We need a benchtop headspace sampler: it warms sealed vials, takes vapour from each and passes it to a gas chromatograph. Our dealers sell to contract labs that run unattended overnight and want 111 vials aboard, three of them for urgent samples. Labs load in batches of 36 away from the machine. Vials are standard 20 mm crimp-cap ones, 22.4 to 23.1 mm across, 47 to 79 mm high with the cap, up to 50 g, and bar-coded. Some samples warm for an hour while the chromatograph takes a new one every six minutes; it must never wait. Each injection is 1 mL, and everything hot must reach 300 °C.

The chromatograph stands to the left, so the heated connection leaves on that side and is about 1 m long. Gas comes in at the rear through 1/8 inch fittings: helium at up to 7 bar, nitrogen at up to 5. Mains is 120 to 240 V, 850 VA at most. Keep it within 650 mm wide (without the connection), 800 deep and 900 high, and under 60 kg so that two people can lift it. A broken vial must not wet the electronics. It has to pass IEC 61010-1 and 61010-2-010. Dealers' technicians should be able to change the parts that touch the sample on the bench, with hand tools.

Plan on 800 a year. Factory cost has to stay under 7,000 euros, and I don't want a tool bought where a toolless process will do. We have lathes, mills, a laser, a press brake, welding, printing and an assembly hall. Around us are firms for castings, plastic and rubber moulding, extrusions, gears, springs, foam, coating and circuit boards.

**Design reasoning**

**1. What the numbers ask for**

- An hour of warming at one vial per six minutes means ten vials warming. One more is being sampled and one place is free for loading, so the oven has 12 places.
- Three racks of 36 and three priority wells make 111.
- The handling loads are small: 50 g per vial. The hard loads are heat at 300 °C, the push through a septum, and reaching a 47 mm vial that stands among 79 mm ones.

**2. Still racks, moving bridge**

A tray that slides under a fixed gripper has to move 11 rows of 34.5 mm, 380 mm. With its own 436 mm it sweeps 816 mm, over the depth limit. So the racks stand still and a bridge carries the gripper over them. It needs x 192 to 450.5 and y 37 to 460; the travels give 189 to 462.6 and 14 to 464.

**3. Oven under the deck, fed by a lifter**

Side by side, oven (253 mm across flats), racks (254) and pneumatics housing (144) come to 651 mm before any clearance. The oven therefore goes under the deck, left of a steel bulkhead, with transformer, supply and main board to the right.

If the gripper itself reached into the oven, it would go 152 mm lower than in a rack, and the 800 mm tower would grow to about 950. Instead it sets the vial in a guide above the oven's port. A lifter rod takes it there and lowers it past a swinging shutter. A second lifter, 120° round the carousel, pushes it onto the probe.

**4. Keeping 300 °C in**

- The chamber is a hexagon of 1.5 mm aluminium sheet behind glass-fibre felt, 20 mm thick at walls and roof and 15 mm at the floor. At 0.06 W/mK the walls lose 0.06 × 0.081 × 275 / 0.02 = 67 W; roof and floor add about 86 W. The 400 W heater keeps a reserve for warm-up.
- Twelve holders on a 70 mm radius stand 36.2 mm apart and are 28 mm across, which leaves 8.2 mm for air.
- The carousel's bearings sit below the insulation. I expect 130 to 160 °C at the upper one, still to be measured; their grease is good to 250 °C.
- A 16:60 belt drives the carousel. At 1 N m it pulls 1 / 0.0286 = 35 N.

**5. Taking exactly 1 mL**

A gas-tight syringe on the gantry would need its own heating and has a sliding seal that wears. A bought six-port valve with a 1 mL loop has a fixed volume and stands still. Valve, loop and tubes lie in a milled aluminium block with a 150 W cartridge, under a polyimide foam hood.

- The probe is a 1.6 mm tube with a closed point and a side hole.
- A spring strips the vial off with 15 N, rising to 26 N at 16 mm of lift. The lifter gives 80 N, so 54 N is left for the septum; whether that is enough has to be tested.
- A 2 N m gear motor turns the valve 60° between two pins. Its arm meets them at 24 mm with 2 / 0.024 = 83 N, before the coupling, so the stall at either end doesn't load the valve.

**6. Reaching a short vial among tall ones**

Four geared cranks close rubber-covered pins from 28.7 to 19.6 mm across. At half its holding torque the motor presses each pin with 0.03 × 1.5 / 4 / 0.0038 = 3 N. A 0.5 N vial needs a friction coefficient of only 0.5 / (4 × 3) = 0.04, so that is ample; how the rubber stands vials at 300 °C has to be tested. The gripper's foot is 28.5 mm wide. Caps two columns apart leave 51 − 20.6 = 30.4 mm, so it has 0.95 mm each side. A 22.4 mm vial can stand (23.5 − 22.4) / 2 = 0.55 mm off centre in its well, which leaves 0.4 mm. A sliding feeler reports the cap's height.

**7. One rod, one roller**

Two rods would have to be set parallel across the tray. One 12 mm rod on the right guides the bridge through two bronze bushes, and a roller carries the left end under a curled edge of the deck.

- Some 3.6 kg moves (estimate). At 2 m/s² that takes 7 N. Bush friction adds at most 0.15 × 35 = 5 N. With the tower far left, keeping the bridge square adds about 2 × 0.15 × 17 = 5 N. The belt gives 0.13 / 0.00637 = 20 N at half the motor's holding torque.
- The rod sags about 0.7 mm at mid-span if taken as simply supported: 35 × 566³ / (48 × 193,000 × 1018). The feeler corrects for height.
- Nine flat cables roll in three loops to bridge, tower and gripper.

**8. One voltage for every heater**

A tapped transformer makes 230 V from any mains, so there is one set of heaters. It costs 8.2 kg. Heaters take 670 W; with the 24 V supply the four branches draw 3.65 A × 230 V = 840 VA. The transformer's own loss would take that past 850 VA, so the controller never has all three heaters on together. The warm oven loses 153 of its 400 W through the felt; what openings, metal parts and cold vials add has to be measured. While it is off, the other two can run. Each heated zone has its own 340 °C cut-out, and a contactor stands ahead of the relays.

**9. Where a spill goes**

The oven's floor has 3.5 mm collars round its holes and is welded to the liner, so it holds about 120 mL. A rubber kerb on the top cover holds about 200 mL of what comes through the deck's slot and vents. Over the tray's board, only the board's own four standoffs pierce the deck.

Below the oven's port opening in the deck sit the shutter's motor and sensor. The deck therefore has no vent holes there, and a 5 mm high ring, sawn from 40 × 2.5 mm aluminium tube, is bonded round the opening. A vial's 20 mL spread over the deck's 0.22 m² is 0.1 mm deep, and where water beads it stands some 3 mm high, so the ring keeps it out.

**10. How the pieces are made**

- *Outer panels and pneumatics housing:* 1.2 mm steel, laser-cut, folded and powder-coated; floor pan and bulkhead are galvanised instead. No tools, so changes are cheap.
- *Deck, top cover, oven sheets:* aluminium, 1.5 to 3 mm, to save mass.
- *Brackets:* mostly 2 mm steel, folded and zinc-plated.
- *Plinth, bezel, front rim, bridge shells, tower cover:* moulded flame-retardant PC-ABS. A 20,000 euro tool over five years adds 5 euros a unit. They need draft and even walls of 2.5 to 3 mm.
- *Racks:* moulded glass-filled PBT, 2,400 a year.
- *Beam and side rim:* aluminium extrusions, sawn and drilled.
- *Lifter rods, shaft, collars:* turned stainless steel; *holders and wells:* turned aluminium; *gears:* hobbed brass.
- *Bought:* motors, belts, rails, valve, heaters, sensors, transfer line, bar-code reader, supply and transformer.

**11. Assembly and service**

1. Join plinth, floor pan, left wall and bulkhead; fit the power parts, rear panel and keypad.
2. Build the oven on the bench, slide it in from the front on two rails and fix it with four screws.
3. Build the sampling block and gas modules on their frame and screw it down.
4. Fit top cover, hatch and front cover. Lower the finished tray with its bridge, and plug its leads in from the open right side.
5. Close the right panel and bridge shells, then fit tower cover, transfer line, valve cover, foam hood and pneumatics covers.

For service, the front pneumatics cover comes off with one screw and the rear one with two. The foam hood then lifts straight up, and three screws free the cover over valve and loop.

**12. Check against the brief**

- *111 vials in batches of 36:* met.
- *Vials 22.4 to 23.1 mm:* met in every pocket; the tightest is the cup before the reader, 23.4 mm. *47 to 79 mm high:* to be tested. A 47 mm vial is let go only 24 mm deep in the guide, and the 0.4 mm beside the caps leaves little for error: the tolerances of rack, cap and bridge have to be added up. When the fingers close that low among tall vials, their pads overlap a 23.1 mm neighbour by up to 0.27 mm and have to push it aside in its well.
- *Bar codes:* a motor turns the vial before a fixed reader; reading rate to be tested.
- *A vial every six minutes after an hour:* 12 places are enough if unloading, loading and sampling take under six minutes, which has to be timed.
- *1 mL:* met by the loop; repeatability to be tested.
- *300 °C:* to be tested in all three zones.
- *Connection on the left, 1 m:* met.
- *Gas:* 1/8 inch fittings met. Helium at 7 bar and nitrogen at 5 lie within the pressure sensors' range of 150 psi, 10.3 bar; sensors to 100 psi, 6.9 bar, would narrowly miss the helium. The gas valves' pressure rating has to be checked; leak test to come.
- *120 to 240 V:* met. *850 VA:* met, as the controller never switches all three heaters on together. With everything on, the branches take 840 VA and a transformer of this size loses some 5%, about 40 W: 30 too much. The limit saves at least the transfer line's 120 VA, which leaves 840 − 120 + 40 = 760 VA, and lengthens warm-up.
- *Size:* met; about 550 × 690 × 800 mm over bridge, keys and gas fittings.
- *Mass:* the aim is 45.8 kg; my sum of the pieces is nearer 50.5 kg. Both are under 60 kg; to be weighed.
- *Spills:* missed until the reader has a splash cover; the rest to be tested. Oven floor and kerb hold more than a vial's content, and the ring round the oven's port stands 5 − 3 = 2 mm above a puddle on the deck. How warm the deck gets without vent holes there has to be measured, and whether a vial that breaks in or above the guide still wets the shutter's motor or sensor has to be tested. The reader's perforated lid stands open beside the spinner and needs a splash cover.
- *IEC 61010-1 and 61010-2-010:* missed until the gripper's push is limited and hot vials are guarded; the rest to be tested, including the open moving bridge. Its gripper comes down on four thin pins, with the same screw motor that gives a lifter 80 N, and can hurt a hand among the racks. The motor's current must be lowered for the way down, to a push worked out from the standard's limits for moving parts; that it then loses no steps has to be tested. Vials also come back onto the open deck at up to 300 °C, where a hand can touch them; they need a guard.
- *Service with hand tools:* to be tested with a technician.
- *7,000 euros:* not costed; the parts list has to be priced before release. Open-loop steppers, folded panels and shared motors and brackets serve it.
- *No needless tools:* not shown for the mouldings and extrusions; each has to be compared with folding, milling or printing.

Other weak spots: steppers without encoders don't notice a lost step until they home again, so for unattended nights they must home before every vial; and the tower cover's strength against a hard push by hand is unproven and has to be worked out.

The model doesn't have the lower motor current for the gripper's way down, the reader's splash cover or the guard round hot vials yet.

design.py (build123d, millimetres) builds the pieces and their assembly, and ends with product, the parts list, where each made piece names the folder of its shop programs. Its other words: bodies: what moves as one, the first standing still; joins: how the copies of a body hold; joints: a tree, each at 0 in the pose drawn; stops: copies that meet at the end of a range; couples: gears, screws, belts and cables; springs: their two ends; cables: drawn only; order: each copy with the way it comes from, and how far; show: about six seconds of the product at work; yearly: how many are made in a year; spec: the ratings, loads, sizes and flows of such a product; turn: leaves its place by turning; drives: what moves each axis; tools: tool points with their payload; unit: two parts of one bought reducer or screw. Part 1 of 6:

FILE: design.py
"""Headspace sampler with a 111-vial tray: cabinet, oven, sampling valve, tray and gantry."""

import math
from collections import namedtuple

from build123d import *


# Sheet gauges; every inside bend radius is one thickness
STEEL, BRACKET = 1.2, 2
SKIN, PLATE = 1.5, 3
WALL = 2.5  # moulded covers
DRAFT = 0.6
BLEND = 2  # radius on the edges of moulded covers

# Cabinet; its datum is the front left corner on the bench
WIDTH, DEPTH = 509, 636
STEP_X, STEP_Y = 147, 17
PLINTH_LOW, PLINTH_TOP, PLINTH_WALL = 4, 35, 3
GRIP_Y, GRIP_TOP = (158, 482), 21.5  # hand recess in each side
BUTTON_X, BUTTON_Z, BUTTON_W, BUTTON_H = 22, 21, 22, 8
CHASSIS_TOP, SEAM = 419.5, 420.5
SPLIT_X, CORNER_Y = 308, 38  # keypad panel's left edge and depth
FLOOR_TOP, FLOOR_FRONT = PLINTH_TOP + STEEL, 39
LEFT_IN, RIGHT_IN, REAR_IN = 2 * STEEL, WIDTH - STEEL, DEPTH - STEEL
BULKHEAD_L, BULKHEAD_R = SPLIT_X + STEEL, SPLIT_X + 2 * STEEL
COVER_TOP = CHASSIS_TOP + SKIN
VENT_W, VENT_H, VENT_PITCH = 4, 30, 10
SIDE_VENT_Y, SIDE_VENT_Z, SIDE_VENTS = 186, 368, 43
SIDE_SCREWS_Y = (160, 621)
HOOK_X, HOOKS_Y, HOOK_W = 499, (100, 540), 30  # right panel's tabs in the plinth
FEET = [(x, y) for y in (72, 590) for x in (45, WIDTH - 45)]
FOOT_D, FOOT_H = 26, 10
SWITCH_HOLE = (20, 82)  # the switch lead rises here
SWITCH_BAY, SWITCH_COVER_T = (41, 98), 2  # right and rear wall of the closed bay round the mains switch
COVER_PINS, COVER_PIN_D, COVER_SLIDE = [(11, 120), (11, 340)], 4, 6.5  # y, z of the pins on which the front cover's right edge hangs
CABLE_PORTS = [(385, 300), (385, 195)]  # y, z in the bulkhead
TRAY_PORT, FRAME_PORTS = (400, 400), [(108, 358), (50, 435)]  # in the top cover; in the pneumatics frame for signals and for mains
PORT_D, SWITCH_HOLE_D = 40, 12
HATCH, HATCH_LAP = (24, 284, 62, 404), 20  # left, right, foot and top of the hatch behind the oven
BAY_FAN, FAN_PITCH = (154, 335), 71.5  # on the hatch; it blows room air on the oven's board, motors and sensors
INTAKES, INTAKE_Y = [(340, 5), (413, 8)], (260, 300, 340, 380)  # first slot and count of each field in the floor

# Power and control
TRANSFORMER = Location((410, 170, FLOOR_TOP))
SUPPLY = Location((BULKHEAD_R, 510, 120))
RELAYS = [Location((BULKHEAD_R, y, 120)) for y in (270, 325, 380)]
FUSES, FUSE_PITCH = Location((BULKHEAD_R, 295, 190)), 14
CONTACTOR, POLE_PITCH = Location((BULKHEAD_R, 215, 204)), 9
MAIN_BOARD, MAIN_HOLES = (180, 130), [*((u, v) for u in (-84, 84) for v in (-59, 59)), (0, -44), (0, 44)]
MOTOR_BOARD, MOTOR_HOLES = (120, 76), (110, 66)
BOARD_T, POST_L = 1.6, 8
MAIN_PLUGS = {**{name: (u, -54) for name, u in (("supply", -68), ("relays", -50), ("lan", -30), ("remote", -10), ("cooler", 8), ("keypad", 26), ("display", 46), ("bay fan", 62))},
              **{name: (u, 54) for name, u in (("tray power", -68), ("tray data", -50), ("reader", -30), ("gas valves", -8), ("gas sensors", 12), ("valve motor", 34), ("spinner", 54))},
              **{name: (-80, v) for name, v in (("oven power", 36), ("oven data", 18), ("oven thermometer", 0), ("block thermometer", -14), ("line thermometer", -28))},
              "contactor": (80, -28)}
OUTPUT_PITCH = 2  # the main board's 24 V outputs are JST PH, which doesn't take the JST XH plugs of its 5 V and sensor leads
MOTOR_PLUGS = {"power": (-40, 30), "data": (-21.75, 31), "switched": (54, 10), **{f"motor {k + 1}": (26 * k - 39, -31) for k in range(4)}, **{f"sensor {k + 1}": (14 * k - 6, 31) for k in range(4)}}
FILM_SOCKET = 5  # on the tray's board a motor has two sockets for flat cables, this far either side of its plug's place
LINK_BOARD, LINK_HOLES = (46, 22), [(-19, 0), (19, 0)]  # three of them take the gantry's flat cables over to round leads
LINK_PLUGS = {"phase A": (-8, 5.5), "phase B": (0, 5.5), "sensor film": (8, 5.5), "motor": (-6.5, -5), "sensor": (7, -5)}
KEY_PLUG = (0, 60)
INLET, LAN, REMOTE, COOLER = (455, 95), (360, 210), (420, 210), (420, 320)  # x, z on the rear panel

# Keypad
KEYPAD_X, BEZEL_W, BEZEL_WALL = 408, 150, 3
BEZEL_TOP, BEZEL_CORNER, BEZEL_LOW = 433, 62, 53
PROUD_TOP, PROUD_LOW = 18, 32
LENS_Z, LENS_T = (293, 392), 1.5
KEY_W, KEY_H, KEY_PITCH, KEY_PROUD = 15, 8.5, 19.4, 2
KEY_ROWS = {276: (0.5, 4.5), 261: (0.5, 4), 233: range(6), 204: (0, 1, 3, 4, 5), 189: (0, 1, 3.5, 5), 174: (0, 1, 3, 4, 5),
            159: (0, 1, 3, 4, 5), 144: (3, 4, 5), 129: (3, 4, 5), 103: range(6)}  # a half column is a double key
KEYS = [((c - 2.5) * KEY_PITCH, z, KEY_W + KEY_PITCH * (c % 1 > 0)) for z, row in KEY_ROWS.items() for c in row]
KEY_BOARD, KEY_BOARD_Z, KEY_BOARD_Y = (124, 194), 190, -14
MAT_T, MAT_WEB, MAT_SQUEEZE, KEY_SKIRT, KEY_BOSS, KEY_PILOT = 2.7, 0.5, 0.3, 1.5, 4.6, 1.7  # each key hangs in a thin skirt
KEY_SCREWS = [(x, z) for x in (-45, 45) for z in (116, 218)] + [(0, 268)]
DISPLAY_Y, DISPLAY_SCREWS = -8, [(x, z) for x in (-64, 64) for z in (300, 385)]
KEYPAD = Location((KEYPAD_X, 0, 0))

# Pneumatics housing
HOOD_W, HOOD_KNEE, HOOD_TOP, HOOD_BROW, HOOD_SEAM = 144, 483, 606, 90, 351
HOOD_VENT_Y, HOOD_VENTS, HOOD_VENT_TOP = 25, 32, 600
FRAME_TOP = CHASSIS_TOP + STEEL
HOOD_STUDS_Y, HOOD_STUD_Z, HOOD_STUD_D = (60, 320, 380, 600), 432, 5  # both covers' right walls drop over these
LINE_D, LINE_SLEEVE, SNOUT_D = 36, 22, 6
LINE_PATH = [(-39, 166, 576), (-66, 198, 618), (-80, 243, 660), (-84, 312, 689), (-80, 400, 694), (-68, 495, 672),
             (-55, 572, 629), (-46, 617, 575), (-42, 634, 500), (-42, 637, 430), (-42, 637, 350)]

# Oven, about the carousel's axis
OVEN_X, OVEN_Y = 157, 180
OVEN = Location((OVEN_X, OVEN_Y, 0))
RAIL_TOP, RAIL_Y, RAIL_L, RAIL_RIVET_Z = 267, 190, 300, 252
BASE_TOP, BASE_REAR, OVEN_TOP = RAIL_TOP + PLATE, 182, 410
APOTHEM, FELT, FLOOR_FELT = 125, 20, 15
PAD_APOTHEM = APOTHEM - SKIN
CHAMBER_LOW, CHAMBER_TOP = BASE_TOP + FLOOR_FELT, OVEN_TOP - SKIN - FELT
CEILING_Z, PORT_BORE, PORT_WALL = CHAMBER_TOP - SKIN, 26, 1
FLOOR_COLLAR_H = 3.5  # up to its collars the floor holds 120 mL, six vials
PITCH_R, STATIONS, PORT_ANGLE, PROBE_ANGLE = 70, 12, 60, 180
DISC_Z, HOLDER_D, HOLDER_H, SPIGOT_D, SPIGOT_L = 298, 28, 60, 16, 5.3
CIRCLIP_GROOVE, CIRCLIP_SLOT, CIRCLIP_T = 15.2, 1.1, 1  # DIN 471, 16 x 1
HEATER_R, HEATER_Z, HEATER_GAP = 93, 305, 10
GLAND_D, GLAND_L, BEAD_L, TERMINAL_L, BEAD_NECK = 10, 12, 6, 10, (6, 8)  # each leg is held by an M10 x 1 gland; its terminal pin comes out through a ceramic bead
STEM_R, STEM_L = 106, 100  # the thermometer and the cut-out stand in two corners of the chamber, up to the vials' shoulders
INDEX, INDEX_POST, FLAG_R, FLAG_TOP, FLAT_DEEP = (48, -10), 45, 39, 223, 0.5
FAN_ANGLE, FAN_Z, FAN_HOLES = 120, 350, 44
CAROUSEL_BELT_C, CAROUSEL_FACE = 99.8, 214.5  # 318 mm belt of 3 mm pitch on 60 and 16 teeth
HOUSING_H, SHAFT_LOW, SHAFT_SEAT, SHAFT_TOP = 32, 215, 296, 315.5
COLLAR_D, COLLAR_HUB, COLLAR_FLANGE, COLLAR_TOP, COLLAR_BOLT_R = 40, 18, 6, 316, 14
DOWEL_D, DOWEL_L, DOWEL_Z, DOWEL_GRIP = 3, 14, 298, 0.02  # the cross pin that drives the collar; the interference of a dowel in steel
SEAL_T, SEAL_SQUEEZE = 5, 0.2  # the felt only brushes its plate
SHUTTER_PIVOT, SHUTTER_Z, SHUTTER_OPEN = (107, 116), OVEN_TOP + BRACKET + SEAL_T - SEAL_SQUEEZE, -28
SHUTTER_FLAG, SHUTTER_FLAG_R, SHUTTER_FLAG_TOP, SENSOR_POST = 52, 58, 442, 20  # the flag's angle from the arm; its sensor stands on an insulator
GUIDE_ANGLE, GUIDE_FOOT, GUIDE_LOW, GUIDE_TOP, GUIDE_THROAT = 245, 42, OVEN_TOP + 10, 474, 23.8
HEATER_LEGS = [(HEATER_R * math.cos(math.radians(a)), HEATER_R * math.sin(math.radians(a))) for a in (-HEATER_GAP, HEATER_GAP)]


def polar(r, angle, about=(0, 0)):
    return about[0] + r * math.cos(math.radians(angle)), about[1] + r * math.sin(math.radians(angle))


PORT, PROBE = polar(PITCH_R, PORT_ANGLE), polar(PITCH_R, PROBE_ANGLE)
THERMOMETER, CUT_OUT = polar(STEM_R, 30), polar(STEM_R, -30)
FLOOR_HOLES = {9.5: [PORT, PROBE, THERMOMETER, CUT_OUT], DOWEL_L + 1: [(0, 0), *HEATER_LEGS]}
PORT_X, PORT_Y = OVEN_X + PORT[0], OVEN_Y + PORT[1]
PROBE_X, PROBE_Y = OVEN_X + PROBE[0], OVEN_Y + PROBE[1]
SHUTTER_ARM = math.dist(PORT, SHUTTER_PIVOT)
SHUTTER = OVEN * Location((*SHUTTER_PIVOT, 0), (0, 0, math.degrees(math.atan2(PORT[1] - SHUTTER_PIVOT[1], PORT[0] - SHUTTER_PIVOT[0]))))
GUIDE = OVEN * Location((*PORT, 0), (0, 0, GUIDE_ANGLE))

# Bought motion parts: NEMA 17 and NEMA 11 faces, GT2 belts of 2 and 3 mm pitch, miniature rails
NEMA17, NEMA17_PITCH, NEMA11, NEMA11_PITCH, PILOT = 42.3, 31, 28, 23, 22
MOTOR_L, SOCKET_OUT, SOCKET_Z = {"shutter": 40, "grip": 32, "belt": 34, "screw": 40, "carousel": 48}, 6, 5.5
LEAD, SCREW_L, SCREW_OFF, NUT_PITCH, NUT_FLANGE = 8, 185, 28, 16, 3.5
Belt = namedtuple("Belt", "pitch land back groove")
BELT2 = Belt(2, 0.25, 0.38, 1.2)
BELT3 = Belt(3, 0.38, 0.9, 1.9)
BELT_W, BELT_LIFT, DRIVE_TEETH = 6, 14, 20
BELT_R = DRIVE_TEETH * BELT2.pitch / (2 * math.pi) + BELT2.back
CLAMP_SPAN, CLAMP_W, SET_SCREW_R = 11, 20, 6
Rail = namedtuple("Rail", "width height pitch top carriage_w carriage_l holes sink")
RAIL9 = Rail(9, 6.5, 20, 10, 20, 28.9, (10, 15), 3.5)
RAIL12 = Rail(12, 8, 25, 13, 27, 45.4, (20, 20), 4.5)
PLUG_D, PLUG_PROUD = 6, 2.5  # head of a rail's stop bolt; it stands this far over the rail, and under the arm on the carriage
TAKE_UP = 2  # each belt's motor slides this far either way
SENSOR_EAR, SENSOR_EYE = 5, (10, -5, 5)  # a home sensor looks along its -y; its lead leaves opposite
PIN_HOLE = {4: 4.5, 6: 6.5}  # for self-clinching pilot pins

# Lifters, about their rods
LIFTERS = [OVEN * Location((0, 0, 0), (0, 0, a - 90)) * Location((0, PITCH_R, 0)) for a in (PORT_ANGLE, PROBE_ANGLE)]
LIFTER_SCREW_X, LIFTER_FACE, LIFTER_ARM_Z, LIFTER_SLIDE_Z, LIFTER_TIP = -38, 82, 89, 72, 292
LIFTER_BAYS = (10, 7)  # rail pitches between the stops: tray lifter, probe lifter
ROD_BUSH_D, ROD_FOOT, ROD_FLOAT = 12, 6, (0.5, 0.2)  # a bush in the oven's base steers each rod; its foot floats in the arm, sideways and endways

# Sampling block, about the probe
SAMPLER = Location((PROBE_X, PROBE_Y, 0))
BLOCK_X, BLOCK_Y, BLOCK_H, BLOCK_POST = (-66, 33), (-28, 17), 103, 20
BLOCK_Z = FRAME_TOP + BLOCK_POST
UNION_WELL, UNION_Z = 9, 507  # the probe's union stands in a well in the block's rear right corner
VALVE_X, VALVE_Z, VALVE_D, VALVE_SEAT, VALVE_PORT_Y, VALVE_PORT_R, VALVE_PORT_END = -35, 505, 32, 17, -24, 26, 10
GROOVE_W, GROOVE_DEEP, NUT_POCKET, SNOUT_GROOVE, LINK_SLIT = 4, 10, 56, 10, 5  # the valve's nuts and all its tubes lie in the block, under the valve cover
TUBE_D, TAIL_TOP, TAIL_X, VENT_TUBE_Z = 1.6, 539, -2, 488.5
VALVE_SWING, VALVE_STOP_R, VALVE_STOP_D, VALVE_ARM_D, VALVE_ARM_L = 60, 24, 6, 4, 24
LINE_RISE, SNOUT_END = 30, 29  # the transfer line points at the valve's third port, and is heated up to this radius
LINE_WAY = (polar(1, 180 - LINE_RISE)[0], 0, polar(1, 180 - LINE_RISE)[1])
LINE_Y, LINE_Z = PROBE_Y + VALVE_PORT_Y, VALVE_Z + (PROBE_X + VALVE_X - STEEL) * math.tan(math.radians(LINE_RISE))
LOOP_X, LOOP_Z, LOOP_DEEP, MANDREL_D, LOOP_POCKET = 7, 464, 14, 26, 40
BLOCK_HEATER, CARTRIDGE_D, CARTRIDGE_L, CARTRIDGE_EAR = (-20, 8), 8, 50, -14  # upright in a reamed bore
BLOCK_SENSOR_Z, BLOCK_SENSOR_L, SENSOR_BORE, BLOCK_EARTH_Z = 484, 22, 3.1, 462  # on the rear face, under the valve
CUT_OUT_AT, CUT_OUT_L, CUT_OUT_BORE = (-52, 6), 22, 4.1  # upright, beside the cartridge
SLEEVE_LOW, STRIPPER_Z, STRIPPER_H, SPRING_POCKET = CEILING_Z, 408, 14, 40
SPRING_D, SPRING_WIRE, SPRING_COILS, SPRING_FREE = 14, 1.3, 18, 81  # 15 N at rest pushes the vial off the probe
SPRING_L = BLOCK_Z + SPRING_POCKET - STRIPPER_Z - STRIPPER_H
PROBE_D, PROBE_BORE, PROBE_TIP, PROBE_HEEL, PROBE_TOP = 1.6, 0.8, 410, 414, UNION_Z + 1
PROBE_EYE, PROBE_EYE_Z = 0.6, 416.5  # a closed cone parts the septum; gas passes a side hole
ACTUATOR_Y, ACTUATOR_PCD, ACTUATOR_L = 148, 28, 86
FLOW, VENT = Location((60, 520, FRAME_TOP)), Location((105, 420, FRAME_TOP))
MANIFOLD, LANE, INLET_Z, OUTLET_Z, NOSE_BORE = (48, 60, 30), 13, 18.5, 8, 4
FLOW_SENSORS = [(-LANE, -8), (LANE, -8), (LANE, -21)]
MANIFOLD_VALVE_Y, CROSS_Y = 8, -10
NOSE_DEEP = 24
LANES = {"flow": [(-LANE, 1), (LANE, 1)], "vent": [(-LANE, 1), (LANE, -1)]}  # x of each lane, and the end (1: the rear) from which its inlet is drilled
UNIONS = [(x, 500) for x in (35, 70, 105)]  # carrier, vial gas, vent: 1/8 inch compression

# Tray
DECK, DECK_T, RIM_TOP = 453, 2, 483
DECK_UNDER = DECK - DECK_T
NOTCH_X, NOTCH_Z = (212, 468), 455.5
RACK_X, RACK_PITCH, RACK_FRONT = 340, 85, 8
RACK_W, RACK_L, RACK_H, RACK_WALL, ARCH_R = 84.4, 436, 28, 1.6, 15
WELL_D, WELL_PITCH, WELL_FIRST, WELL_ROWS, WELL_FLOOR = 24, (25.5, 34.5), 39, 12, 3
RACK_PIN, RACK_PIN_D, RACK_PIN_L, RACK_LEAD_IN = (32, 11), 6, 16, 1.5
PEG_D, PEG_L, PEG_Z, PEG_PLAY = 6, 8, 12, 0.3  # on each rack's rear end
RACK_STOP_Y, RACK_TAB_W, RACK_TAB_H = RACK_FRONT + RACK_L + 1, 20, 20
RACK_BAND, RACK_RIB = 6, (60, 20, 22, 1)  # depth of the side's band; length, foot, top and height of the grip rib
LABEL_W, LABEL_D, LABEL_Y, LABEL_T, LAMP_D = 72, 14, 13, 0.4, 6
RACKS = [Location((RACK_X + k * RACK_PITCH, RACK_FRONT, DECK)) for k in (-1, 0, 1)]
RACK_LAMPS = [rack * Location((0, LABEL_Y, 0)) for rack in RACKS]
WELLS = [(c * WELL_PITCH[0], WELL_FIRST + r * WELL_PITCH[1]) for r in range(WELL_ROWS) for c in (-1, 0, 1)]
VIALS = [rack * Location((x, y, WELL_FLOOR)) for rack in RACKS for x, y in WELLS]
VIAL_D, VIAL_H, CAP_D = 22.7, 75.5, 20.6  # 20 mL headspace vial, 20 mm crimp cap
PRIORITY_Y, PRIORITY_D, PRIORITY_BLOCK = (37, 75, 113), 28, (171, 134)
CUP_Y, CUP_FLANGE, CUP_PITCH, DATUM_POSTS, READER, SCAN_HEAD = 355, 34, 26.6, [(200, 165), (340, 460)], (255, 507), (-14, -36)
SPINNER, SPINNER_PITCH, SPINNER_SHAFT, SPINNER_LOCK_Z = Location((PORT_X, 440, DECK_UNDER)), 44, 4, 5.7  # it turns a vial before the reader
DECK_VENTS, DECK_HOLE = (340, 525), (392, 545)  # the middle of the field of slots, and the hole beside it
PORT_RIM = (35, 40, 5)  # bore, diameter and height of the ring round the oven's port
DECK_POSTS = [(165, 33), (238, 19), (353, 64), (438, 64), (353, 271), (200, 397), (420, 600), (185, 600)]
ROD_X, ROD_Z, ROD_D, ROD_Y, SADDLE_L = 485, 469, 12, (30, 624), 14
SADDLES_Y = (ROD_Y[0] + SADDLE_L / 2, ROD_Y[1] - SADDLE_L / 2)
BUMPER_L = 8
KEEPER_X, KEEPER_PLAY = (146.5, 158), 1  # the deck's left edge curls over the bridge's roller

# Bridge
BRIDGE_X, BRIDGE_Z = (146.5, 545), (485, 640)
BRIDGE_FRONT, BRIDGE_SEAM, BRIDGE_REAR = 535, 570, 603
WINDOW_X, WINDOW_TOP = (161, 503), 626.5
NOSE_FRONT, NOSE_STEP = 490, (472, 510, 533)  # the L-shaped housing: foot's left side, upright's left side, foot's top
BEAM_X, BEAM_Y, BEAM_Z = (156, 495), (538, 566), (547, 619)
BEAM_SEAT, BEAM_SHELF, SHELF_REAR, LEG_T = 607.5, 594, 599, 6
BEAM_PORTS = [(545, 554), (559, 554), (545, 596)]
SHELL_SCREWS = [(157, 630), (503, 630)]
SLIDER_Y, SLIDER_W, SLIDER_Z, SLIDER_HOLE_Z, BUSH_FLANGE = (494, 590), 20, (457, 492), 485, 2
TAB_X, TAB_Y = ROD_X - SLIDER_W / 2, 557
Y_BELT_X, Y_BELT_Y, Y_BELT_Z = TAB_X + BELT_R, (55, 592), DECK_UNDER - BELT_LIFT
X_BELT_X, X_BELT_Y, X_BELT_Z = (161, 519), 579, BEAM_SHELF + BELT_LIFT
X_RAIL_Y, X_BAYS, X_LEFT = 554, 13, 189
ROLLER_X, ROLLER_Y, ROLLER_D, ROLLER_W, IDLER_L, AXLE_D = 161, 583, 16, 8, 18.5, 6
DECK_SLOT, TAB_NECK = (468, 476.5), (521, 548.5)  # x of the deck's slot, and y of what passes it
GUARD_T, GUARD_FRONT, GUARD_GROOVE, FILM_Y = 3.6, 538.5, (6, 2.5), 543.5  # the flat cables rise through the slot in the guard's groove
CABLE_SHELF_Y, CABLE_SHELF_Z = (332, 382), COVER_TOP + 0.5
KERB, KERB_W, KERB_H = [(444, 45), (500, 45), (500, 567), (445, 567), (445, 590), (240, 590), (240, 430), (444, 430)], 5, 4  # round all that the slot and the vents let through; it holds 200 mL
LOOP_LANES, TAB_SHELF_Z = (460, 594, -31), 443  # x, y and x (on the tower) in which the three loops of flat cable roll
BRIDGE_RANGE = [ROD_Y[0] + SADDLE_L + BUMPER_L + BUSH_FLANGE - SLIDER_Y[0], ROD_Y[1] - SADDLE_L - BUMPER_L - BUSH_FLANGE - SLIDER_Y[1]]

# Tower, about the gripper's axis
TOWER_X, TOWER_Y = 428, 454
TOWER = Location((TOWER_X, TOWER_Y, 0))
TOWER_W, TOWER_FRONT, TOWER_REAR, TOWER_LOW, TOWER_TOP = 86, -29, 79, 540, 800
TOWER_CROWN, TOWER_NOSE_R, TOWER_CORNER_R, TOWER_EDGE_R = 10, 75, 24, 3
PANE_W, PANE_TOP = 45, 768
TOWER_PORT, LIFT_EAR_Y = (-18, 623.5), 29  # the flat cables come in through a slot, 7 clear of the window's jamb at the left stop, and end their loop on the lift arm's ear
MAST_Y, TOWER_POSTS, TOWER_POST_L = TOWER_REAR - PLATE, [(-31, 772), (35, 655)], 80
LIFT_FACE, LIFT_ARM_Z, LIFT_SLIDE_Z, LIFT_DOWN, LIFT_BAYS = 752, 624, 649, 57, 8
MODULE, PINION_TEETH, GEAR_TEETH, GEAR_W = 0.5, 24, 36, 5
FINGER_R = MODULE * (PINION_TEETH + GEAR_TEETH) / 2
THROW, FINGER_OPEN, FINGER_SWING, FINGER_TIP, PAD_D, PAD_BORE, PAD_L = 4, 60, 70, 542, 6, 2.5, 22
CRANK_FLAT, FINGER_STOP_DEEP = 4, 8  # the first crank's flat meets a dowel at both ends of its swing; the driver senses that stall to find zero
GRIPPER_Z, GRIPPER_W, GRIPPER_D, GRIPPER_EAR, FEELER_SEAT, FEELER_TIP = (584, 612), 58, 34, 25, 592, 548
GRIPPER_FOOT_W, GRIPPER_FOOT_H = 28.5, 10  # the body's foot goes down between the caps of tall vials to reach a short one
FINGERS = [TOWER * Location((0, 0, 0), (0, 0, a)) * Location((FINGER_R, 0, 0)) for a in (45, 135, 225, 315)]
FINGER_STOP = FINGERS[0] * Location(polar((CRANK_FLAT + DOWEL_D / 2) / math.cos(math.radians(FINGER_SWING / 2)), FINGER_OPEN + FINGER_SWING / 2 + 90))


def stop_offset(rail):
    """From the middle of a carriage to the middle of the stop that it touches."""
    return (rail.carriage_l + PLUG_D) / 2


def stroke(rail, bays):
    return round(bays * rail.pitch - 2 * stop_offset(rail), 2)


def facing(at, way, x_dir=None):
    return Location(Plane(origin=at, x_dir=x_dir, z_dir=way))


UP, DOWN, LEFT, RIGHT, FRONT, REAR = (0, 0, 1), (0, 0, -1), (-1, 0, 0), (1, 0, 0), (0, -1, 0), (0, 1, 0)

# Where motors, rails, boards and sensors sit
Y_MOTOR = Location((Y_BELT_X, Y_BELT_Y[1], Y_BELT_Z - BELT_LIFT))
Y_MOTOR_CASE = Y_MOTOR * Location((0, 0, 0), (0, 0, 180))  # its socket looks to the rear, and passes the top cover's kerb
X_MOTOR = Location((X_BELT_X[1], X_BELT_Y, BEAM_SHELF))
CAROUSEL_MOTOR = OVEN * Location((0, -CAROUSEL_BELT_C, CAROUSEL_FACE))
SHUTTER_MOTOR = OVEN * Location((*SHUTTER_PIVOT, OVEN_TOP), (0, 0, 60))
SCREW_MOTORS = [*(lifter * Location((LIFTER_SCREW_X, 0, LIFTER_FACE)) for lifter in LIFTERS), TOWER * facing((0, MAST_Y - SCREW_OFF, LIFT_FACE), DOWN, LEFT)]
NUTS = [*(lifter * Location((LIFTER_SCREW_X, 0, LIFTER_ARM_Z - NUT_FLANGE)) for lifter in LIFTERS), TOWER * Location((0, MAST_Y - SCREW_OFF, LIFT_ARM_Z + BRACKET))]
GRIP_MOTOR = TOWER * facing((0, 0, LIFT_ARM_Z + BRACKET), DOWN, RIGHT)
ACTUATOR = SAMPLER * facing((VALVE_X, ACTUATOR_Y, VALVE_Z), FRONT, RIGHT)
VALVE = SAMPLER * facing((VALVE_X, BLOCK_Y[0] + VALVE_SEAT, VALVE_Z), FRONT, RIGHT)
FAN = OVEN * Location((0, 0, 0), (0, 0, FAN_ANGLE)) * facing((APOTHEM, 0, FAN_Z), LEFT, REAR)
X_RAIL = Location((X_LEFT - stop_offset(RAIL12), X_RAIL_Y, BEAM_SEAT))
X_SLIDE = Location((TOWER_X, X_RAIL_Y, BEAM_SEAT))
LIFT_RAIL = TOWER * facing((0, MAST_Y, LIFT_SLIDE_Z - LIFT_DOWN - stop_offset(RAIL9)), FRONT, UP)
LIFT_SLIDE = TOWER * facing((0, MAST_Y, LIFT_SLIDE_Z), FRONT, UP)
LIFTER_RAILS = [lifter * facing((0, SCREW_OFF, LIFTER_SLIDE_Z - stop_offset(RAIL9)), FRONT, UP) for lifter in LIFTERS]
LIFTER_SLIDES = [lifter * facing((0, SCREW_OFF, LIFTER_SLIDE_Z), FRONT, UP) for lifter in LIFTERS]
STOPS = [rail * Location((k * size.pitch, 0, size.height - size.sink)) for rail, size, bays in
         [*zip(LIFTER_RAILS, (RAIL9, RAIL9), LIFTER_BAYS), (LIFT_RAIL, RAIL9, LIFT_BAYS), (X_RAIL, RAIL12, X_BAYS)] for k in (0, bays)]
PULLEYS = [motor * Location((0, 0, 2.5)) for motor in (Y_MOTOR, X_MOTOR, CAROUSEL_MOTOR)]
BIG_PULLEY = OVEN * Location((0, 0, CAROUSEL_FACE + 2.5))
IDLERS = [facing((Y_BELT_X, Y_BELT_Y[0], DECK_UNDER), DOWN), Location((X_BELT_X[0], X_BELT_Y, BEAM_SHELF))]
ROLLER = facing((ROLLER_X, ROLLER_Y, DECK + ROLLER_D / 2), LEFT)
BELT_T = BELT2.land + BELT2.back
CLAMPS = [facing((TAB_X + BELT_T, TAB_Y, Y_BELT_Z), RIGHT, UP), facing((TOWER_X, X_BELT_Y - BELT_R + BELT_T, X_BELT_Z), REAR, UP)]
MAIN_AT = facing((BULKHEAD_L + POST_L, 520, 305), RIGHT, REAR)
MOTOR_BOARDS = [facing((OVEN_X, OVEN_Y + BASE_REAR - PLATE + POST_L, 322), REAR, LEFT), facing((350, 345, DECK - POST_L), DOWN, LEFT)]
GRIP_POST = 35
LINK_BOARDS = [facing((BEAM_X[1] + LEG_T + POST_L, 570, 522), RIGHT, FRONT), TOWER * facing((-27, TOWER_REAR - POST_L, 583), FRONT, UP),
               TOWER * Location((0, 8, LIFT_ARM_Z + BRACKET + GRIP_POST))]
KEY_AT = KEYPAD * facing((0, KEY_BOARD_Y, KEY_BOARD_Z), FRONT, RIGHT)
SENSORS = [*(lifter * facing((19, SCREW_OFF, 80), FRONT, DOWN) for lifter in LIFTERS), OVEN * facing((*INDEX, RAIL_TOP - INDEX_POST), DOWN, REAR),
           OVEN * Location((117, 49, OVEN_TOP + BRACKET + SENSOR_POST), (0, 0, 180)), facing((463, 575, DECK_UNDER), DOWN, FRONT), Location((446, 585, BEAM_SHELF)),
           TOWER * facing((-19, MAST_Y, 696), FRONT, UP)]  # each sees its flag from the switching point to the end of the travel
FEELER_SENSOR = TOWER * facing((0, GRIPPER_D / 2, FEELER_SEAT + 7), REAR)
BLOCK_TOP = BLOCK_Z + BLOCK_H
CARTRIDGE = SAMPLER * Location((*BLOCK_HEATER, BLOCK_TOP))
BLOCK_CUT_OUT = SAMPLER * Location((*CUT_OUT_AT, BLOCK_TOP))
BLOCK_SENSOR = SAMPLER * facing((VALVE_X, BLOCK_Y[1], BLOCK_SENSOR_Z), REAR)
EARTH_TAGS = [facing((INLET[0] - 55, REAR_IN, INLET[1]), FRONT, RIGHT), OVEN * facing((105, 120, RAIL_TOP), DOWN, RIGHT), SAMPLER * facing((VALVE_X, BLOCK_Y[1], BLOCK_EARTH_Z), REAR, DOWN)]
EARTH_STRIPS = [facing((INLET[0] - 55, REAR_IN, INLET[1] + 45), FRONT, RIGHT), Location((48, 390, FRAME_TOP)), facing((BULKHEAD_R, 470, 200), RIGHT, REAR)]
EARTH_STUDS = [EARTH_TAGS[0], *EARTH_STRIPS[1:], *EARTH_TAGS[1:], EARTH_STRIPS[0]]  # the first is the inlet's alone; their lands, and the covers' tabs, are masked in coating
COVER_TABS = {"Right panel-1": facing((RIGHT_IN, 560, 150), LEFT), "Front cover-1": facing((280, STEEL, 120), REAR), "Rear hatch-1": facing((230, DEPTH, 200), FRONT),
              "Pneumatics front cover-1": facing((110, 320, HOOD_TOP - STEEL), DOWN), "Pneumatics rear cover-1": facing((110, 480, HOOD_TOP - STEEL), DOWN)}
TAG_T, LOCK_T, BLADE, BLADE_PITCH = 1, 0.5, (6.3, 0.8, 9), 8  # blades for 6.3 receptacles, DIN 46244
CLIPS = {"Cable shelf-1": facing((LOOP_LANES[0], sum(CABLE_SHELF_Y) / 2, CABLE_SHELF_Z + SKIN), UP, REAR), "Belt tab-1": facing((LOOP_LANES[0], TAB_Y - 28, TAB_SHELF_Z + BRACKET), UP, REAR),
         "Motor plate-1": Location((473, LOOP_LANES[1], BEAM_SHELF + BRACKET)), "Carriage bracket-1": Location((TOWER_X + 22, LOOP_LANES[1], BEAM_SEAT + RAIL12.top + BRACKET)),
         "Tower back-1": TOWER * facing((LOOP_LANES[2], MAST_Y, 640), FRONT, UP),
         "Lift arm-1": TOWER * facing((LOOP_LANES[2], LIFT_EAR_Y, 640), REAR, UP)}  # they hold both ends of each loop of flat cable
CLIP_WAY = 2.25  # height of a clip's passage
SHUTTER_HUB = SHUTTER * Location((0, 0, SHUTTER_Z + BRACKET))
STOP_COLLAR, STOP_COLLAR_D, STOP_COLLAR_L = ACTUATOR * Location((0, 0, 3), (0, 0, VALVE_SWING / 2)), 16, 10  # the set screws lie along its x, the arm along its -y
COUPLING_D, COUPLING_L, COUPLING_HUB, COUPLING_TENON = 25, 28, 8.5, (6, 3.5)  # an Oldham coupling: the valve's axis rises 0.4 as the block warms
COUPLING = STOP_COLLAR * Location((0, 0, STOP_COLLAR_L + 0.5))
COUPLING_HUBS = [COUPLING, COUPLING * Location((0, 0, COUPLING_L), (180, 0, 0))]
VALVE_STOP_ANGLE = VALVE_SWING / 2 + math.degrees(math.asin((VALVE_STOP_D + VALVE_ARM_D) / 2 / VALVE_STOP_R))
VALVE_STOPS = [ACTUATOR * Location(polar(VALVE_STOP_R, side * VALVE_STOP_ANGLE - 90)) for side in (1, -1)]
Hub = namedtuple("Hub", "d high bore bolts bolt_r")
HUB_SIZE = Hub(22, 8, 5, 2, 7)

# Screws, rivets and clinch nuts; outside the oven, set screws and all screws on moving parts get threadlocker
Fixing = namedtuple("Fixing", "kind places nut")
CLEAR = {2.2: 2.5, 2.5: 2.9, 3: 3.4, 4: 4.5}
CLINCH_HOLE = {3: 4.2, 4: 5.4, 6: 8.7}
PITCHES = {2.5: 0.45, 3: 0.5, 4: 0.7, 5: 0.8, 6: 1, 8: 1.25, 10: 1.5}
PILOT_HOLE, RIVET_HOLE, SINK_D, WASHER_T = 2.3, 4.1, 9, 1
LEG_THREAD, AXLE_THREAD, POST_THREAD, ROD_THREAD, BEAM_THREAD, FLAG_THREAD = 7, 7.5, 8, 10, 12, 8  # depths of blind threads


def fixing(kind, way, points, frames=(Location(),), nut=None):
    """Fasteners whose heads bear at the points and look along way. nut: the sheet that holds their clinch nuts, and the grip."""
    return Fixing(kind, [frame * facing(p, way) for frame in frames for p in points], nut)


def corners(a, b, z):
    return [(x * a / 2, y * b / 2, z) for x in (-1, 1) for y in (-1, 1)]


def rail_screws(rail, bays):
    return [(k * rail.pitch, 0, rail.height - rail.sink) for k in bays]


def hub_screws(size, z):
    return [(*polar(size.bolt_r, 90 + k * 360 / size.bolts), z) for k in range(size.bolts)]


def oven_faces(*angles):
    return [OVEN * Location((0, 0, 0), (0, 0, a)) for a in angles]


RAIL_RIVETS = [(RAIL_Y + k * 130, RAIL_RIVET_Z) for k in (-1, 0, 1)]
RAIL_SCREW = (16, 140)
MOTOR_SCREWS = corners(NEMA17_PITCH, NEMA17_PITCH, BRACKET)
HANGER_SCREWS, BRACKET_SCREWS = [(-39, y) for y in (-13, 13)], [(x, 17) for x in (-18, 18)]
FIX = {
    "feet": fixing("Pan screw M4x35", DOWN, [(*p, 6) for p in FEET], nut=("Floor pan-1", FLOOR_TOP - 6)),
    "switch": fixing("Tapping screw 2.9x9.5", DOWN, [(BUTTON_X + x, 48, 21) for x in (-10, 10)]),
    "switch cover": fixing("Tapping screw 2.9x9.5", DOWN, [(6, 33, FOOT_H), (SWITCH_BAY[0] - 2, SWITCH_BAY[1] - 2, FOOT_H)]),
    "left seam": fixing("Rivet 4x6", LEFT, [(STEEL, y, 47) for y in (80, 325, 570)]),
    "rear seam": fixing("Rivet 4x6", REAR, [(x, DEPTH, 47) for x in (60, 250, 450)]),
    "corner seam": fixing("Rivet 4x6", LEFT, [(STEEL, SIDE_SCREWS_Y[1], z) for z in (90, 370)]),
    "bulkhead foot": fixing("Rivet 4x6", UP, [(322, y, FLOOR_TOP + STEEL) for y in (80, 325, 570)]),
    "bulkhead rear": fixing("Rivet 4x6", REAR, [(298, DEPTH, z) for z in (90, 370)]),
    "keypad seam": fixing("Rivet 4x6", LEFT, [(SPLIT_X, 29, z) for z in (80, 210, 380)]),
    "keypad foot": fixing("Tapping screw 2.9x9.5", UP, [(490, 25, FLOOR_TOP)]),
    "left rail": fixing("Rivet 4x8", LEFT, [(STEEL, *p) for p in RAIL_RIVETS]),
    "right rail": fixing("Rivet 4x8", RIGHT, [(BULKHEAD_R, *p) for p in RAIL_RIVETS]),
    "front cover": fixing("Pan screw M4x8", LEFT, [(0, 35, z) for z in (120, 340)], nut=("Left wall-1", 2 * STEEL)),
    "right front": fixing("Button screw M4x8", RIGHT, [(WIDTH, SIDE_SCREWS_Y[0], SIDE_VENT_Z)], nut=("Top cover-1", STEEL + SKIN)),
    "right rear": fixing("Button screw M4x8", RIGHT, [(WIDTH, SIDE_SCREWS_Y[1], SIDE_VENT_Z)], nut=("Rear panel-1", 2 * STEEL)),
    "top middle": fixing("Pan screw M4x8", UP, [(321, y, COVER_TOP) for y in (110, 600)], nut=("Bulkhead-1", STEEL + SKIN)),
    "top rear": fixing("Pan screw M4x8", UP, [(x, 624, COVER_TOP) for x in (165, 400)], nut=("Rear panel-1", STEEL + SKIN)),
    "top front": fixing("Pan screw M4x8", UP, [(470, 13, COVER_TOP)], nut=("Keypad panel-1", STEEL + SKIN)),
    "transformer": fixing("Pan screw M4x8", UP, corners(110, 100, 2), [TRANSFORMER], nut=("Floor pan-1", 2 + STEEL)),
    "supply": fixing("Pan screw M3x4", LEFT, [(-STEEL, y, 0) for y in (-39, 39)], [SUPPLY]),
    "relays": fixing("Pan screw M4x8", RIGHT, [(3, 0, z) for z in (-24, 24)], RELAYS, nut=("Bulkhead-1", 3 + STEEL)),
    "fuses": fixing("Pan screw M3x8", RIGHT, [(3, y, 0) for y in (-34, 34)], [FUSES], nut=("Bulkhead-1", 3 + STEEL)),
    "contactor": fixing("Pan screw M4x8", RIGHT, [(3, s * 17.5, s * 25) for s in (-1, 1)], [CONTACTOR], nut=("Bulkhead-1", 3 + STEEL)),
    "inlet": fixing("Pan screw M3x8", REAR, [(INLET[0] + x, DEPTH + 3, INLET[1]) for x in (-20, 20)], nut=("Rear panel-1", 3 + STEEL)),
    "sockets": fixing("Pan screw M3x6", REAR, [(x + dx, DEPTH, z) for x, z in (LAN, REMOTE) for dx in (-14, 14)]),
    "cooler": fixing("Pan screw M4x10", REAR, [(COOLER[0] + x, DEPTH, COOLER[1] + z) for x, z, _ in corners(FAN_PITCH, FAN_PITCH, 0)]),
    "bay fan": fixing("Pan screw M4x10", REAR, [(BAY_FAN[0] + x, DEPTH + STEEL, BAY_FAN[1] + z) for x, z, _ in corners(FAN_PITCH, FAN_PITCH, 0)]),
    "hatch": fixing("Pan screw M4x8", REAR, [(x, DEPTH + STEEL, z) for x in (HATCH[0] + 10, HATCH[1] - 10) for z in (HATCH[2] + 10, HATCH[3] - 10)], nut=("Rear panel-1", 2 * STEEL)),
    **{name: fixing("Pan screw M4x8", UP, [(0, 0, TAG_T + LOCK_T)], [stud], nut=sheet and (sheet, TAG_T + LOCK_T + t)) for stud, (name, sheet, t) in zip(EARTH_STUDS, (
        ("earth", "Rear panel-1", STEEL), ("frame earth", "Pneumatics frame-1", STEEL), ("bulkhead earth", "Bulkhead-1", STEEL), ("oven earth", "Oven base-1", PLATE),
        ("block earth", None, 0), ("rear earth", "Rear panel-1", STEEL)))},
    "main board": fixing("Pan screw M3x6", UP, [(*p, BOARD_T) for p in MAIN_HOLES], [MAIN_AT]),
    "oven board": fixing("Pan screw M3x6", UP, corners(*MOTOR_HOLES, BOARD_T), MOTOR_BOARDS[:1]),
    "tray board": fixing("Pan screw M3x6", UP, corners(*MOTOR_HOLES, BOARD_T), MOTOR_BOARDS[1:]),
    **{f"link board {n}": fixing("Pan screw M3x6", UP, [(*p, BOARD_T) for p in LINK_HOLES], [place]) for n, place in enumerate(LINK_BOARDS, 1)},
    "bezel": fixing("Tapping screw 2.9x9.5", REAR, [(x, STEEL, z) for x in (-65, 65) for z in (82, 405)], [KEYPAD]),
    "keys": fixing("Tapping screw 2.2x6.5", REAR, [(x, KEY_BOARD_Y, z) for x, z in KEY_SCREWS], [KEYPAD]),
    "display": fixing("Tapping screw 2.2x6.5", REAR, [(x, DISPLAY_Y, z) for x, z in DISPLAY_SCREWS], [KEYPAD]),
    **{name: fixing("Pan screw M4x8", UP, [(x, RAIL_Y + s * RAIL_SCREW[1], BASE_TOP) for s in (-1, 1)], nut=(rail, PLATE + BRACKET))
       for name, x, rail in (("oven left", LEFT_IN + RAIL_SCREW[0], "Oven rail-1"), ("oven right", BULKHEAD_L - RAIL_SCREW[0], "Oven rail-2"))},
    "housing": fixing("Pan screw M4x10", DOWN, [(*polar(21, a), RAIL_TOP - 5) for a in (90, 210, 330)], [OVEN], nut=("Oven base-1", 5 + PLATE)),
    "carousel hanger": fixing("Pan screw M4x8", DOWN, [(*p, RAIL_TOP - BRACKET - CAROUSEL_FACE) for p in HANGER_SCREWS], [CAROUSEL_MOTOR], nut=("Oven base-1", BRACKET + PLATE)),
    "flag": fixing("Button screw M3x8", DOWN, [(0, 0, SHAFT_LOW - SKIN)], [OVEN]),
    "impeller": fixing("Set screw M3x4", FRONT, [(0, FLAT_DEEP - 6, 31)], [FAN]),
    "carousel motor": fixing("Pan screw M3x6", UP, MOTOR_SCREWS, [CAROUSEL_MOTOR]),
    "carousel pulley": fixing("Set screw M3x4", RIGHT, [(SET_SCREW_R, 0, 3.5)], PULLEYS[2:]),
    "big pulley": fixing("Set screw M4x6", RIGHT, [(10 - FLAT_DEEP, 0, 3.5)], [BIG_PULLEY]),
    "collar": fixing("Button screw M4x8", DOWN, [(*polar(COLLAR_BOLT_R, a), DISC_Z) for a in (0, 120, 240)], [OVEN]),
    "collar lock": fixing("Socket screw M4x10", UP, [(0, 0, COLLAR_TOP + WASHER_T)], [OVEN]),
    "skin": fixing("Pan screw M4x8", UP, [(APOTHEM + 10, 0, BASE_TOP + SKIN)], oven_faces(-60, 60, 120, 240), nut=("Oven base-1", SKIN + PLATE)),
    "lid": fixing("Pan screw M4x6", RIGHT, [(APOTHEM + SKIN, 45, OVEN_TOP - 11)], oven_faces(-60, 60), nut=("Oven skin-1", 2 * SKIN)),
    "lid left": fixing("Pan screw M4x6", RIGHT, [(APOTHEM + SKIN, 45, OVEN_TOP - 11)], oven_faces(120, 240), nut=("Oven fan skin-1", 2 * SKIN)),
    "fan": fixing("Pan screw M4x6", DOWN, [(x * FAN_HOLES / 2, 0, -2) for x in (-1, 1)], [FAN], nut=("Oven fan skin-1", 2 + SKIN)),
    "shutter plate": fixing("Pan screw M4x6", UP, [(x, y, OVEN_TOP + BRACKET) for x, y in ((105, 15), (65, 12), (66, 86))], [OVEN], nut=("Oven top-1", BRACKET + SKIN)),
    "shutter motor": fixing("Button screw M3x6", UP, MOTOR_SCREWS, [SHUTTER_MOTOR]),
    "shutter": fixing("Button screw M3x6", DOWN, hub_screws(HUB_SIZE, -BRACKET), [SHUTTER_HUB]),
    "shutter lock": fixing("Set screw M3x4", RIGHT, [(SET_SCREW_R, 0, HUB_SIZE.high / 2)], [SHUTTER_HUB]),
    "guide": fixing("Pan screw M4x16", UP, [(GUIDE_FOOT, y, GUIDE_LOW + 2) for y in (-8, 8)], [GUIDE], nut=("Oven top-1", 12 + SKIN)),
    "masts": fixing("Pan screw M4x8", DOWN, [(x, SCREW_OFF + 14, RAIL_TOP - PLATE) for x in (-45, 10)], LIFTERS, nut=("Oven base-1", 2 * PLATE)),
    "screw motors": fixing("Pan screw M3x6", UP, MOTOR_SCREWS, SCREW_MOTORS),
    **{f"motor bracket {n}": fixing("Button screw M4x8", REAR, [(x, SCREW_OFF + PLATE, z) for x, z in BRACKET_SCREWS], [motor], nut=(f"Motor bracket-{n}", PLATE + BRACKET))
       for n, motor in enumerate(SCREW_MOTORS, 1)},
    "lifter rails": fixing("Socket screw M3x6", UP, rail_screws(RAIL9, (2, 5, 9)), LIFTER_RAILS),
    "slides": fixing("Socket screw M3x5", UP, corners(*RAIL9.holes, RAIL9.top + BRACKET), [*LIFTER_SLIDES, LIFT_SLIDE]),
    "lifter nuts": fixing("Socket screw M3x5", UP, [(x * NUT_PITCH / 2, 0, NUT_FLANGE + BRACKET) for x in (-1, 1)], NUTS[:2]),
    "lifter rods": fixing("Socket screw M4x10", DOWN, [(0, 0, LIFTER_ARM_Z - ROD_FLOAT[1] - WASHER_T)], LIFTERS),
    "sensors": fixing("Pan screw M3x8", UP, [(0, 0, SENSOR_EAR)], SENSORS[:3] + SENSORS[5:7]),
    "shutter sensor": fixing("Socket screw M3x30", UP, [(0, 0, SENSOR_EAR)], SENSORS[3:4], nut=("Oven top-1", SENSOR_EAR + SENSOR_POST + BRACKET + SKIN)),

    "bridge sensor": fixing("Pan screw M3x10", UP, [(0, 0, SENSOR_EAR)], SENSORS[4:5], nut=("Deck-1", SENSOR_EAR + DECK_T)),
    "frame left": fixing("Pan screw M4x8", UP, [(13, y, FRAME_TOP) for y in (70, 580)], nut=("Left wall-1", 2 * STEEL)),
    "frame rear": fixing("Pan screw M4x8", UP, [(125, 624, FRAME_TOP)], nut=("Rear panel-1", 2 * STEEL)),
    "frame post": fixing("Pan screw M4x16", UP, [(125, 255, FRAME_TOP)], nut=("Oven top-1", FRAME_TOP - OVEN_TOP + SKIN)),
    "hood front": fixing("Pan screw M4x8", LEFT, [(0, 300, HOOD_TOP - 14)], nut=("Pneumatics frame-1", 2 * STEEL)),
    "hood rear": fixing("Pan screw M4x8", LEFT, [(0, y, HOOD_TOP - 14) for y in (390, 600)], nut=("Pneumatics frame-1", 2 * STEEL)),
    "line": fixing("Pan screw M4x8", LEFT, [(STEEL - 4, LINE_Y + y, LINE_Z) for y in (-27, 27)], nut=("Pneumatics frame-1", 4 + STEEL)),
    "block": fixing("Socket screw M4x30", DOWN, [(x, y, CHASSIS_TOP) for x, y in ((-49, -20), (-49, 9), (27, 11))], [SAMPLER]),
    "sleeve": fixing("Socket screw M3x10", DOWN, [(x, 0, BLOCK_Z - 3) for x in (-18.5, 18.5)], [SAMPLER]),
    "valve": fixing("Socket screw M3x30", UP, [(x, 0, 24) for x in (-12, 12)], [VALVE]),
    "valve cover": fixing("Pan screw M4x10", FRONT, [(x, BLOCK_Y[0] - PLATE, z) for x, z in ((LOOP_X, LOOP_Z), (-56, 468), (22, 512))], [SAMPLER]),
    "probe cover": fixing("Pan screw M4x8", UP, [(x, y, BLOCK_TOP + SKIN) for x, y in ((-20, -10), (20, -18))], [SAMPLER]),
    "cartridge": fixing("Pan screw M3x8", UP, [(CARTRIDGE_EAR, 0, SKIN)], [CARTRIDGE]),
    "actuator": fixing("Pan screw M3x6", UP, [(*polar(ACTUATOR_PCD / 2, a), BRACKET) for a in (45, 135, 225, 315)], [ACTUATOR]),
    "actuator foot": fixing("Pan screw M4x6", DOWN, [(VALVE_X + x, ACTUATOR_Y + 14, CHASSIS_TOP) for x in (-14, 14)], [SAMPLER], nut=("Actuator bracket-1", STEEL + BRACKET)),
    "stop collar": fixing("Set screw M4x5", RIGHT, [(8 - FLAT_DEEP, 0, STOP_COLLAR_L / 2)], [STOP_COLLAR]),
    "coupling": fixing("Set screw M4x5", RIGHT, [(8 - FLAT_DEEP, 0, COUPLING_HUB / 2)], COUPLING_HUBS),
    "manifolds": fixing("Pan screw M4x10", DOWN, [(0, y, -STEEL) for y in (-22, 22)], [FLOW, VENT]),
    "deck": fixing("Button screw M4x8", UP, [(*p, DECK) for p in DECK_POSTS]),
    "front rim": fixing("Tapping screw 2.9x9.5", DOWN, [(x, y, DECK_UNDER) for x, y in ((160, 14), (180, 94), (490, 14))]),
    "side rim": fixing("Button screw M4x6", UP, [(500.5, y, DECK) for y in (70, 335, 615)]),
    "rod": fixing("Countersunk screw M4x30", UP, [(ROD_X, y, ROD_Z + ROD_D / 2) for y in SADDLES_Y], nut=("Deck-1", ROD_Z + ROD_D / 2 - DECK_UNDER)),
    "wells": fixing("Button screw M4x6", DOWN, [(PORT_X, y, DECK_UNDER) for y in PRIORITY_Y]),
    "cup": fixing("Button screw M3x8", UP, corners(CUP_PITCH, CUP_PITCH, 3), [Location((PORT_X, CUP_Y, DECK))], nut=("Deck-1", 3 + DECK_T)),
    "spinner": fixing("Button screw M3x10", UP, [(0, y * SPINNER_PITCH / 2, DECK_T + SKIN) for y in (-1, 1)], [SPINNER]),
    "spinner lock": fixing("Set screw M3x4", RIGHT, [(SPINNER_SHAFT / 2 - FLAT_DEEP + 4, 0, SPINNER_LOCK_Z)], [SPINNER]),
    "rack stop": fixing("Button screw M4x8", UP, [(RACK_X + x, RACK_STOP_Y + 11, DECK) for x in (-38, 38)], nut=("Rack stop-1", DECK_T + BRACKET)),
    "datum posts": fixing("Button screw M4x8", DOWN, [(*p, DECK_UNDER) for p in DATUM_POSTS]),
    "reader": fixing("Button screw M4x6", DOWN, [(READER[0], READER[1] + y, DECK_UNDER) for y in (-40, 40)]),
    "bridge hanger": fixing("Button screw M4x8", UP, [(*p, DECK - Y_BELT_Z + BELT_LIFT) for p in HANGER_SCREWS], [Y_MOTOR], nut=("Bridge hanger-1", DECK_T + BRACKET)),
    "bridge motor": fixing("Pan screw M3x6", UP, MOTOR_SCREWS, [Y_MOTOR]),
    "carriage motor": fixing("Pan screw M3x6", UP, MOTOR_SCREWS, [X_MOTOR]),
    "pulleys": fixing("Set screw M3x4", RIGHT, [(SET_SCREW_R, 0, 3.5)], PULLEYS[:2]),
    "bridge idler": fixing("Pan screw M3x8", DOWN, [(0, 0, -DECK_T)], IDLERS[:1]),
    "carriage idler": fixing("Pan screw M3x10", DOWN, [(0, 0, -4)], IDLERS[1:]),
    "roller": fixing("Pan screw M3x10", DOWN, [(0, 0, -BRACKET)], [ROLLER]),
    "roller bracket": fixing("Button screw M4x8", RIGHT, [(BEAM_X[0] + BRACKET, ROLLER_Y + y, 497) for y in (-9, 9)]),
    **{name: fixing("Socket screw M3x6", UP, [(x * CLAMP_SPAN / 2, 0, BRACKET) for x in (-1, 1)], [clamp], nut=(tab, 2 * BRACKET + BELT_T))
       for name, clamp, tab in zip(("bridge clamp", "carriage clamp"), CLAMPS, ("Belt tab-1", "Carriage bracket-1"))},
    "cable shelf": fixing("Button screw M4x8", UP, [(438, y, DECK) for y in (340, 374.5)], nut=("Cable shelf-1", DECK_T + SKIN)),
    "tab": fixing("Countersunk screw M4x16", LEFT, [(TAB_X - BRACKET - GUARD_T, TAB_Y + y, SLIDER_HOLE_Z) for y in (-6, 6)]),
    "slider": fixing("Socket screw M4x16", RIGHT, [(BEAM_X[1] + LEG_T, y, SLIDER_HOLE_Z) for y in (514, 580)]),
    "left leg": fixing("Countersunk screw M4x16", LEFT, [(BEAM_X[0] - LEG_T, *p) for p in BEAM_PORTS]),
    "right leg": fixing("Socket screw M4x16", RIGHT, [(BEAM_X[1] + LEG_T, *p) for p in BEAM_PORTS]),
    "motor plate": fixing("Button screw M4x6", UP, [(x, X_BELT_Y, BEAM_SHELF + BRACKET) for x in (471, 487)]),
    "carriage rail": fixing("Socket screw M3x8", UP, rail_screws(RAIL12, (1, 3, 5, 7, 9, 12)), [X_RAIL]),
    "carriage": fixing("Pan screw M3x5", UP, corners(*RAIL12.holes, RAIL12.top + BRACKET), [X_SLIDE]),
    "shells": fixing("Tapping screw 2.9x13", REAR, [(x, BRIDGE_SEAM + WALL, z) for x, z in SHELL_SCREWS]),
    "rear shell": fixing("Pan screw M3x8", REAR, [(BEAM_X[0] - LEG_T / 2, BRIDGE_REAR, 560), *((BEAM_X[1] + LEG_T / 2, BRIDGE_REAR, z) for z in (505, 545))]),
    "tower": fixing("Button screw M3x5", REAR, [(x, TOWER_REAR + BRACKET, z) for x in (-16, 26) for z in (585, 607)], [TOWER]),
    "lift rail": fixing("Socket screw M3x6", UP, rail_screws(RAIL9, (1, 5, 7)), [LIFT_RAIL]),
    "lift nut": fixing("Socket screw M3x5", DOWN, [(x * NUT_PITCH / 2, 0, -BRACKET) for x in (-1, 1)], NUTS[2:]),
    "grip motor": fixing("Socket screw M2.5x4", UP, corners(NEMA11_PITCH, NEMA11_PITCH, BRACKET), [GRIP_MOTOR]),
    "gripper": fixing("Socket screw M3x10", UP, [(x * GRIPPER_EAR, 0, LIFT_ARM_Z + BRACKET) for x in (-1, 1)], [TOWER]),
    "tower cover": fixing("Button screw M3x8", REAR, [(x, TOWER_REAR, z) for x, z in TOWER_POSTS], [TOWER]),
}
BOARD_SHEETS = {"main board": "Bulkhead-1", "oven board": "Oven base-1", "tray board": "Deck-1", "link board 2": "Tower back-1"}


def size_of(kind):
    """Diameter and length in a fastener's name."""
    return [float(n) for n in kind.split()[-1].lstrip("M").split("x")]


HARDWARE = {}  # kind -> [(fixing, place)]
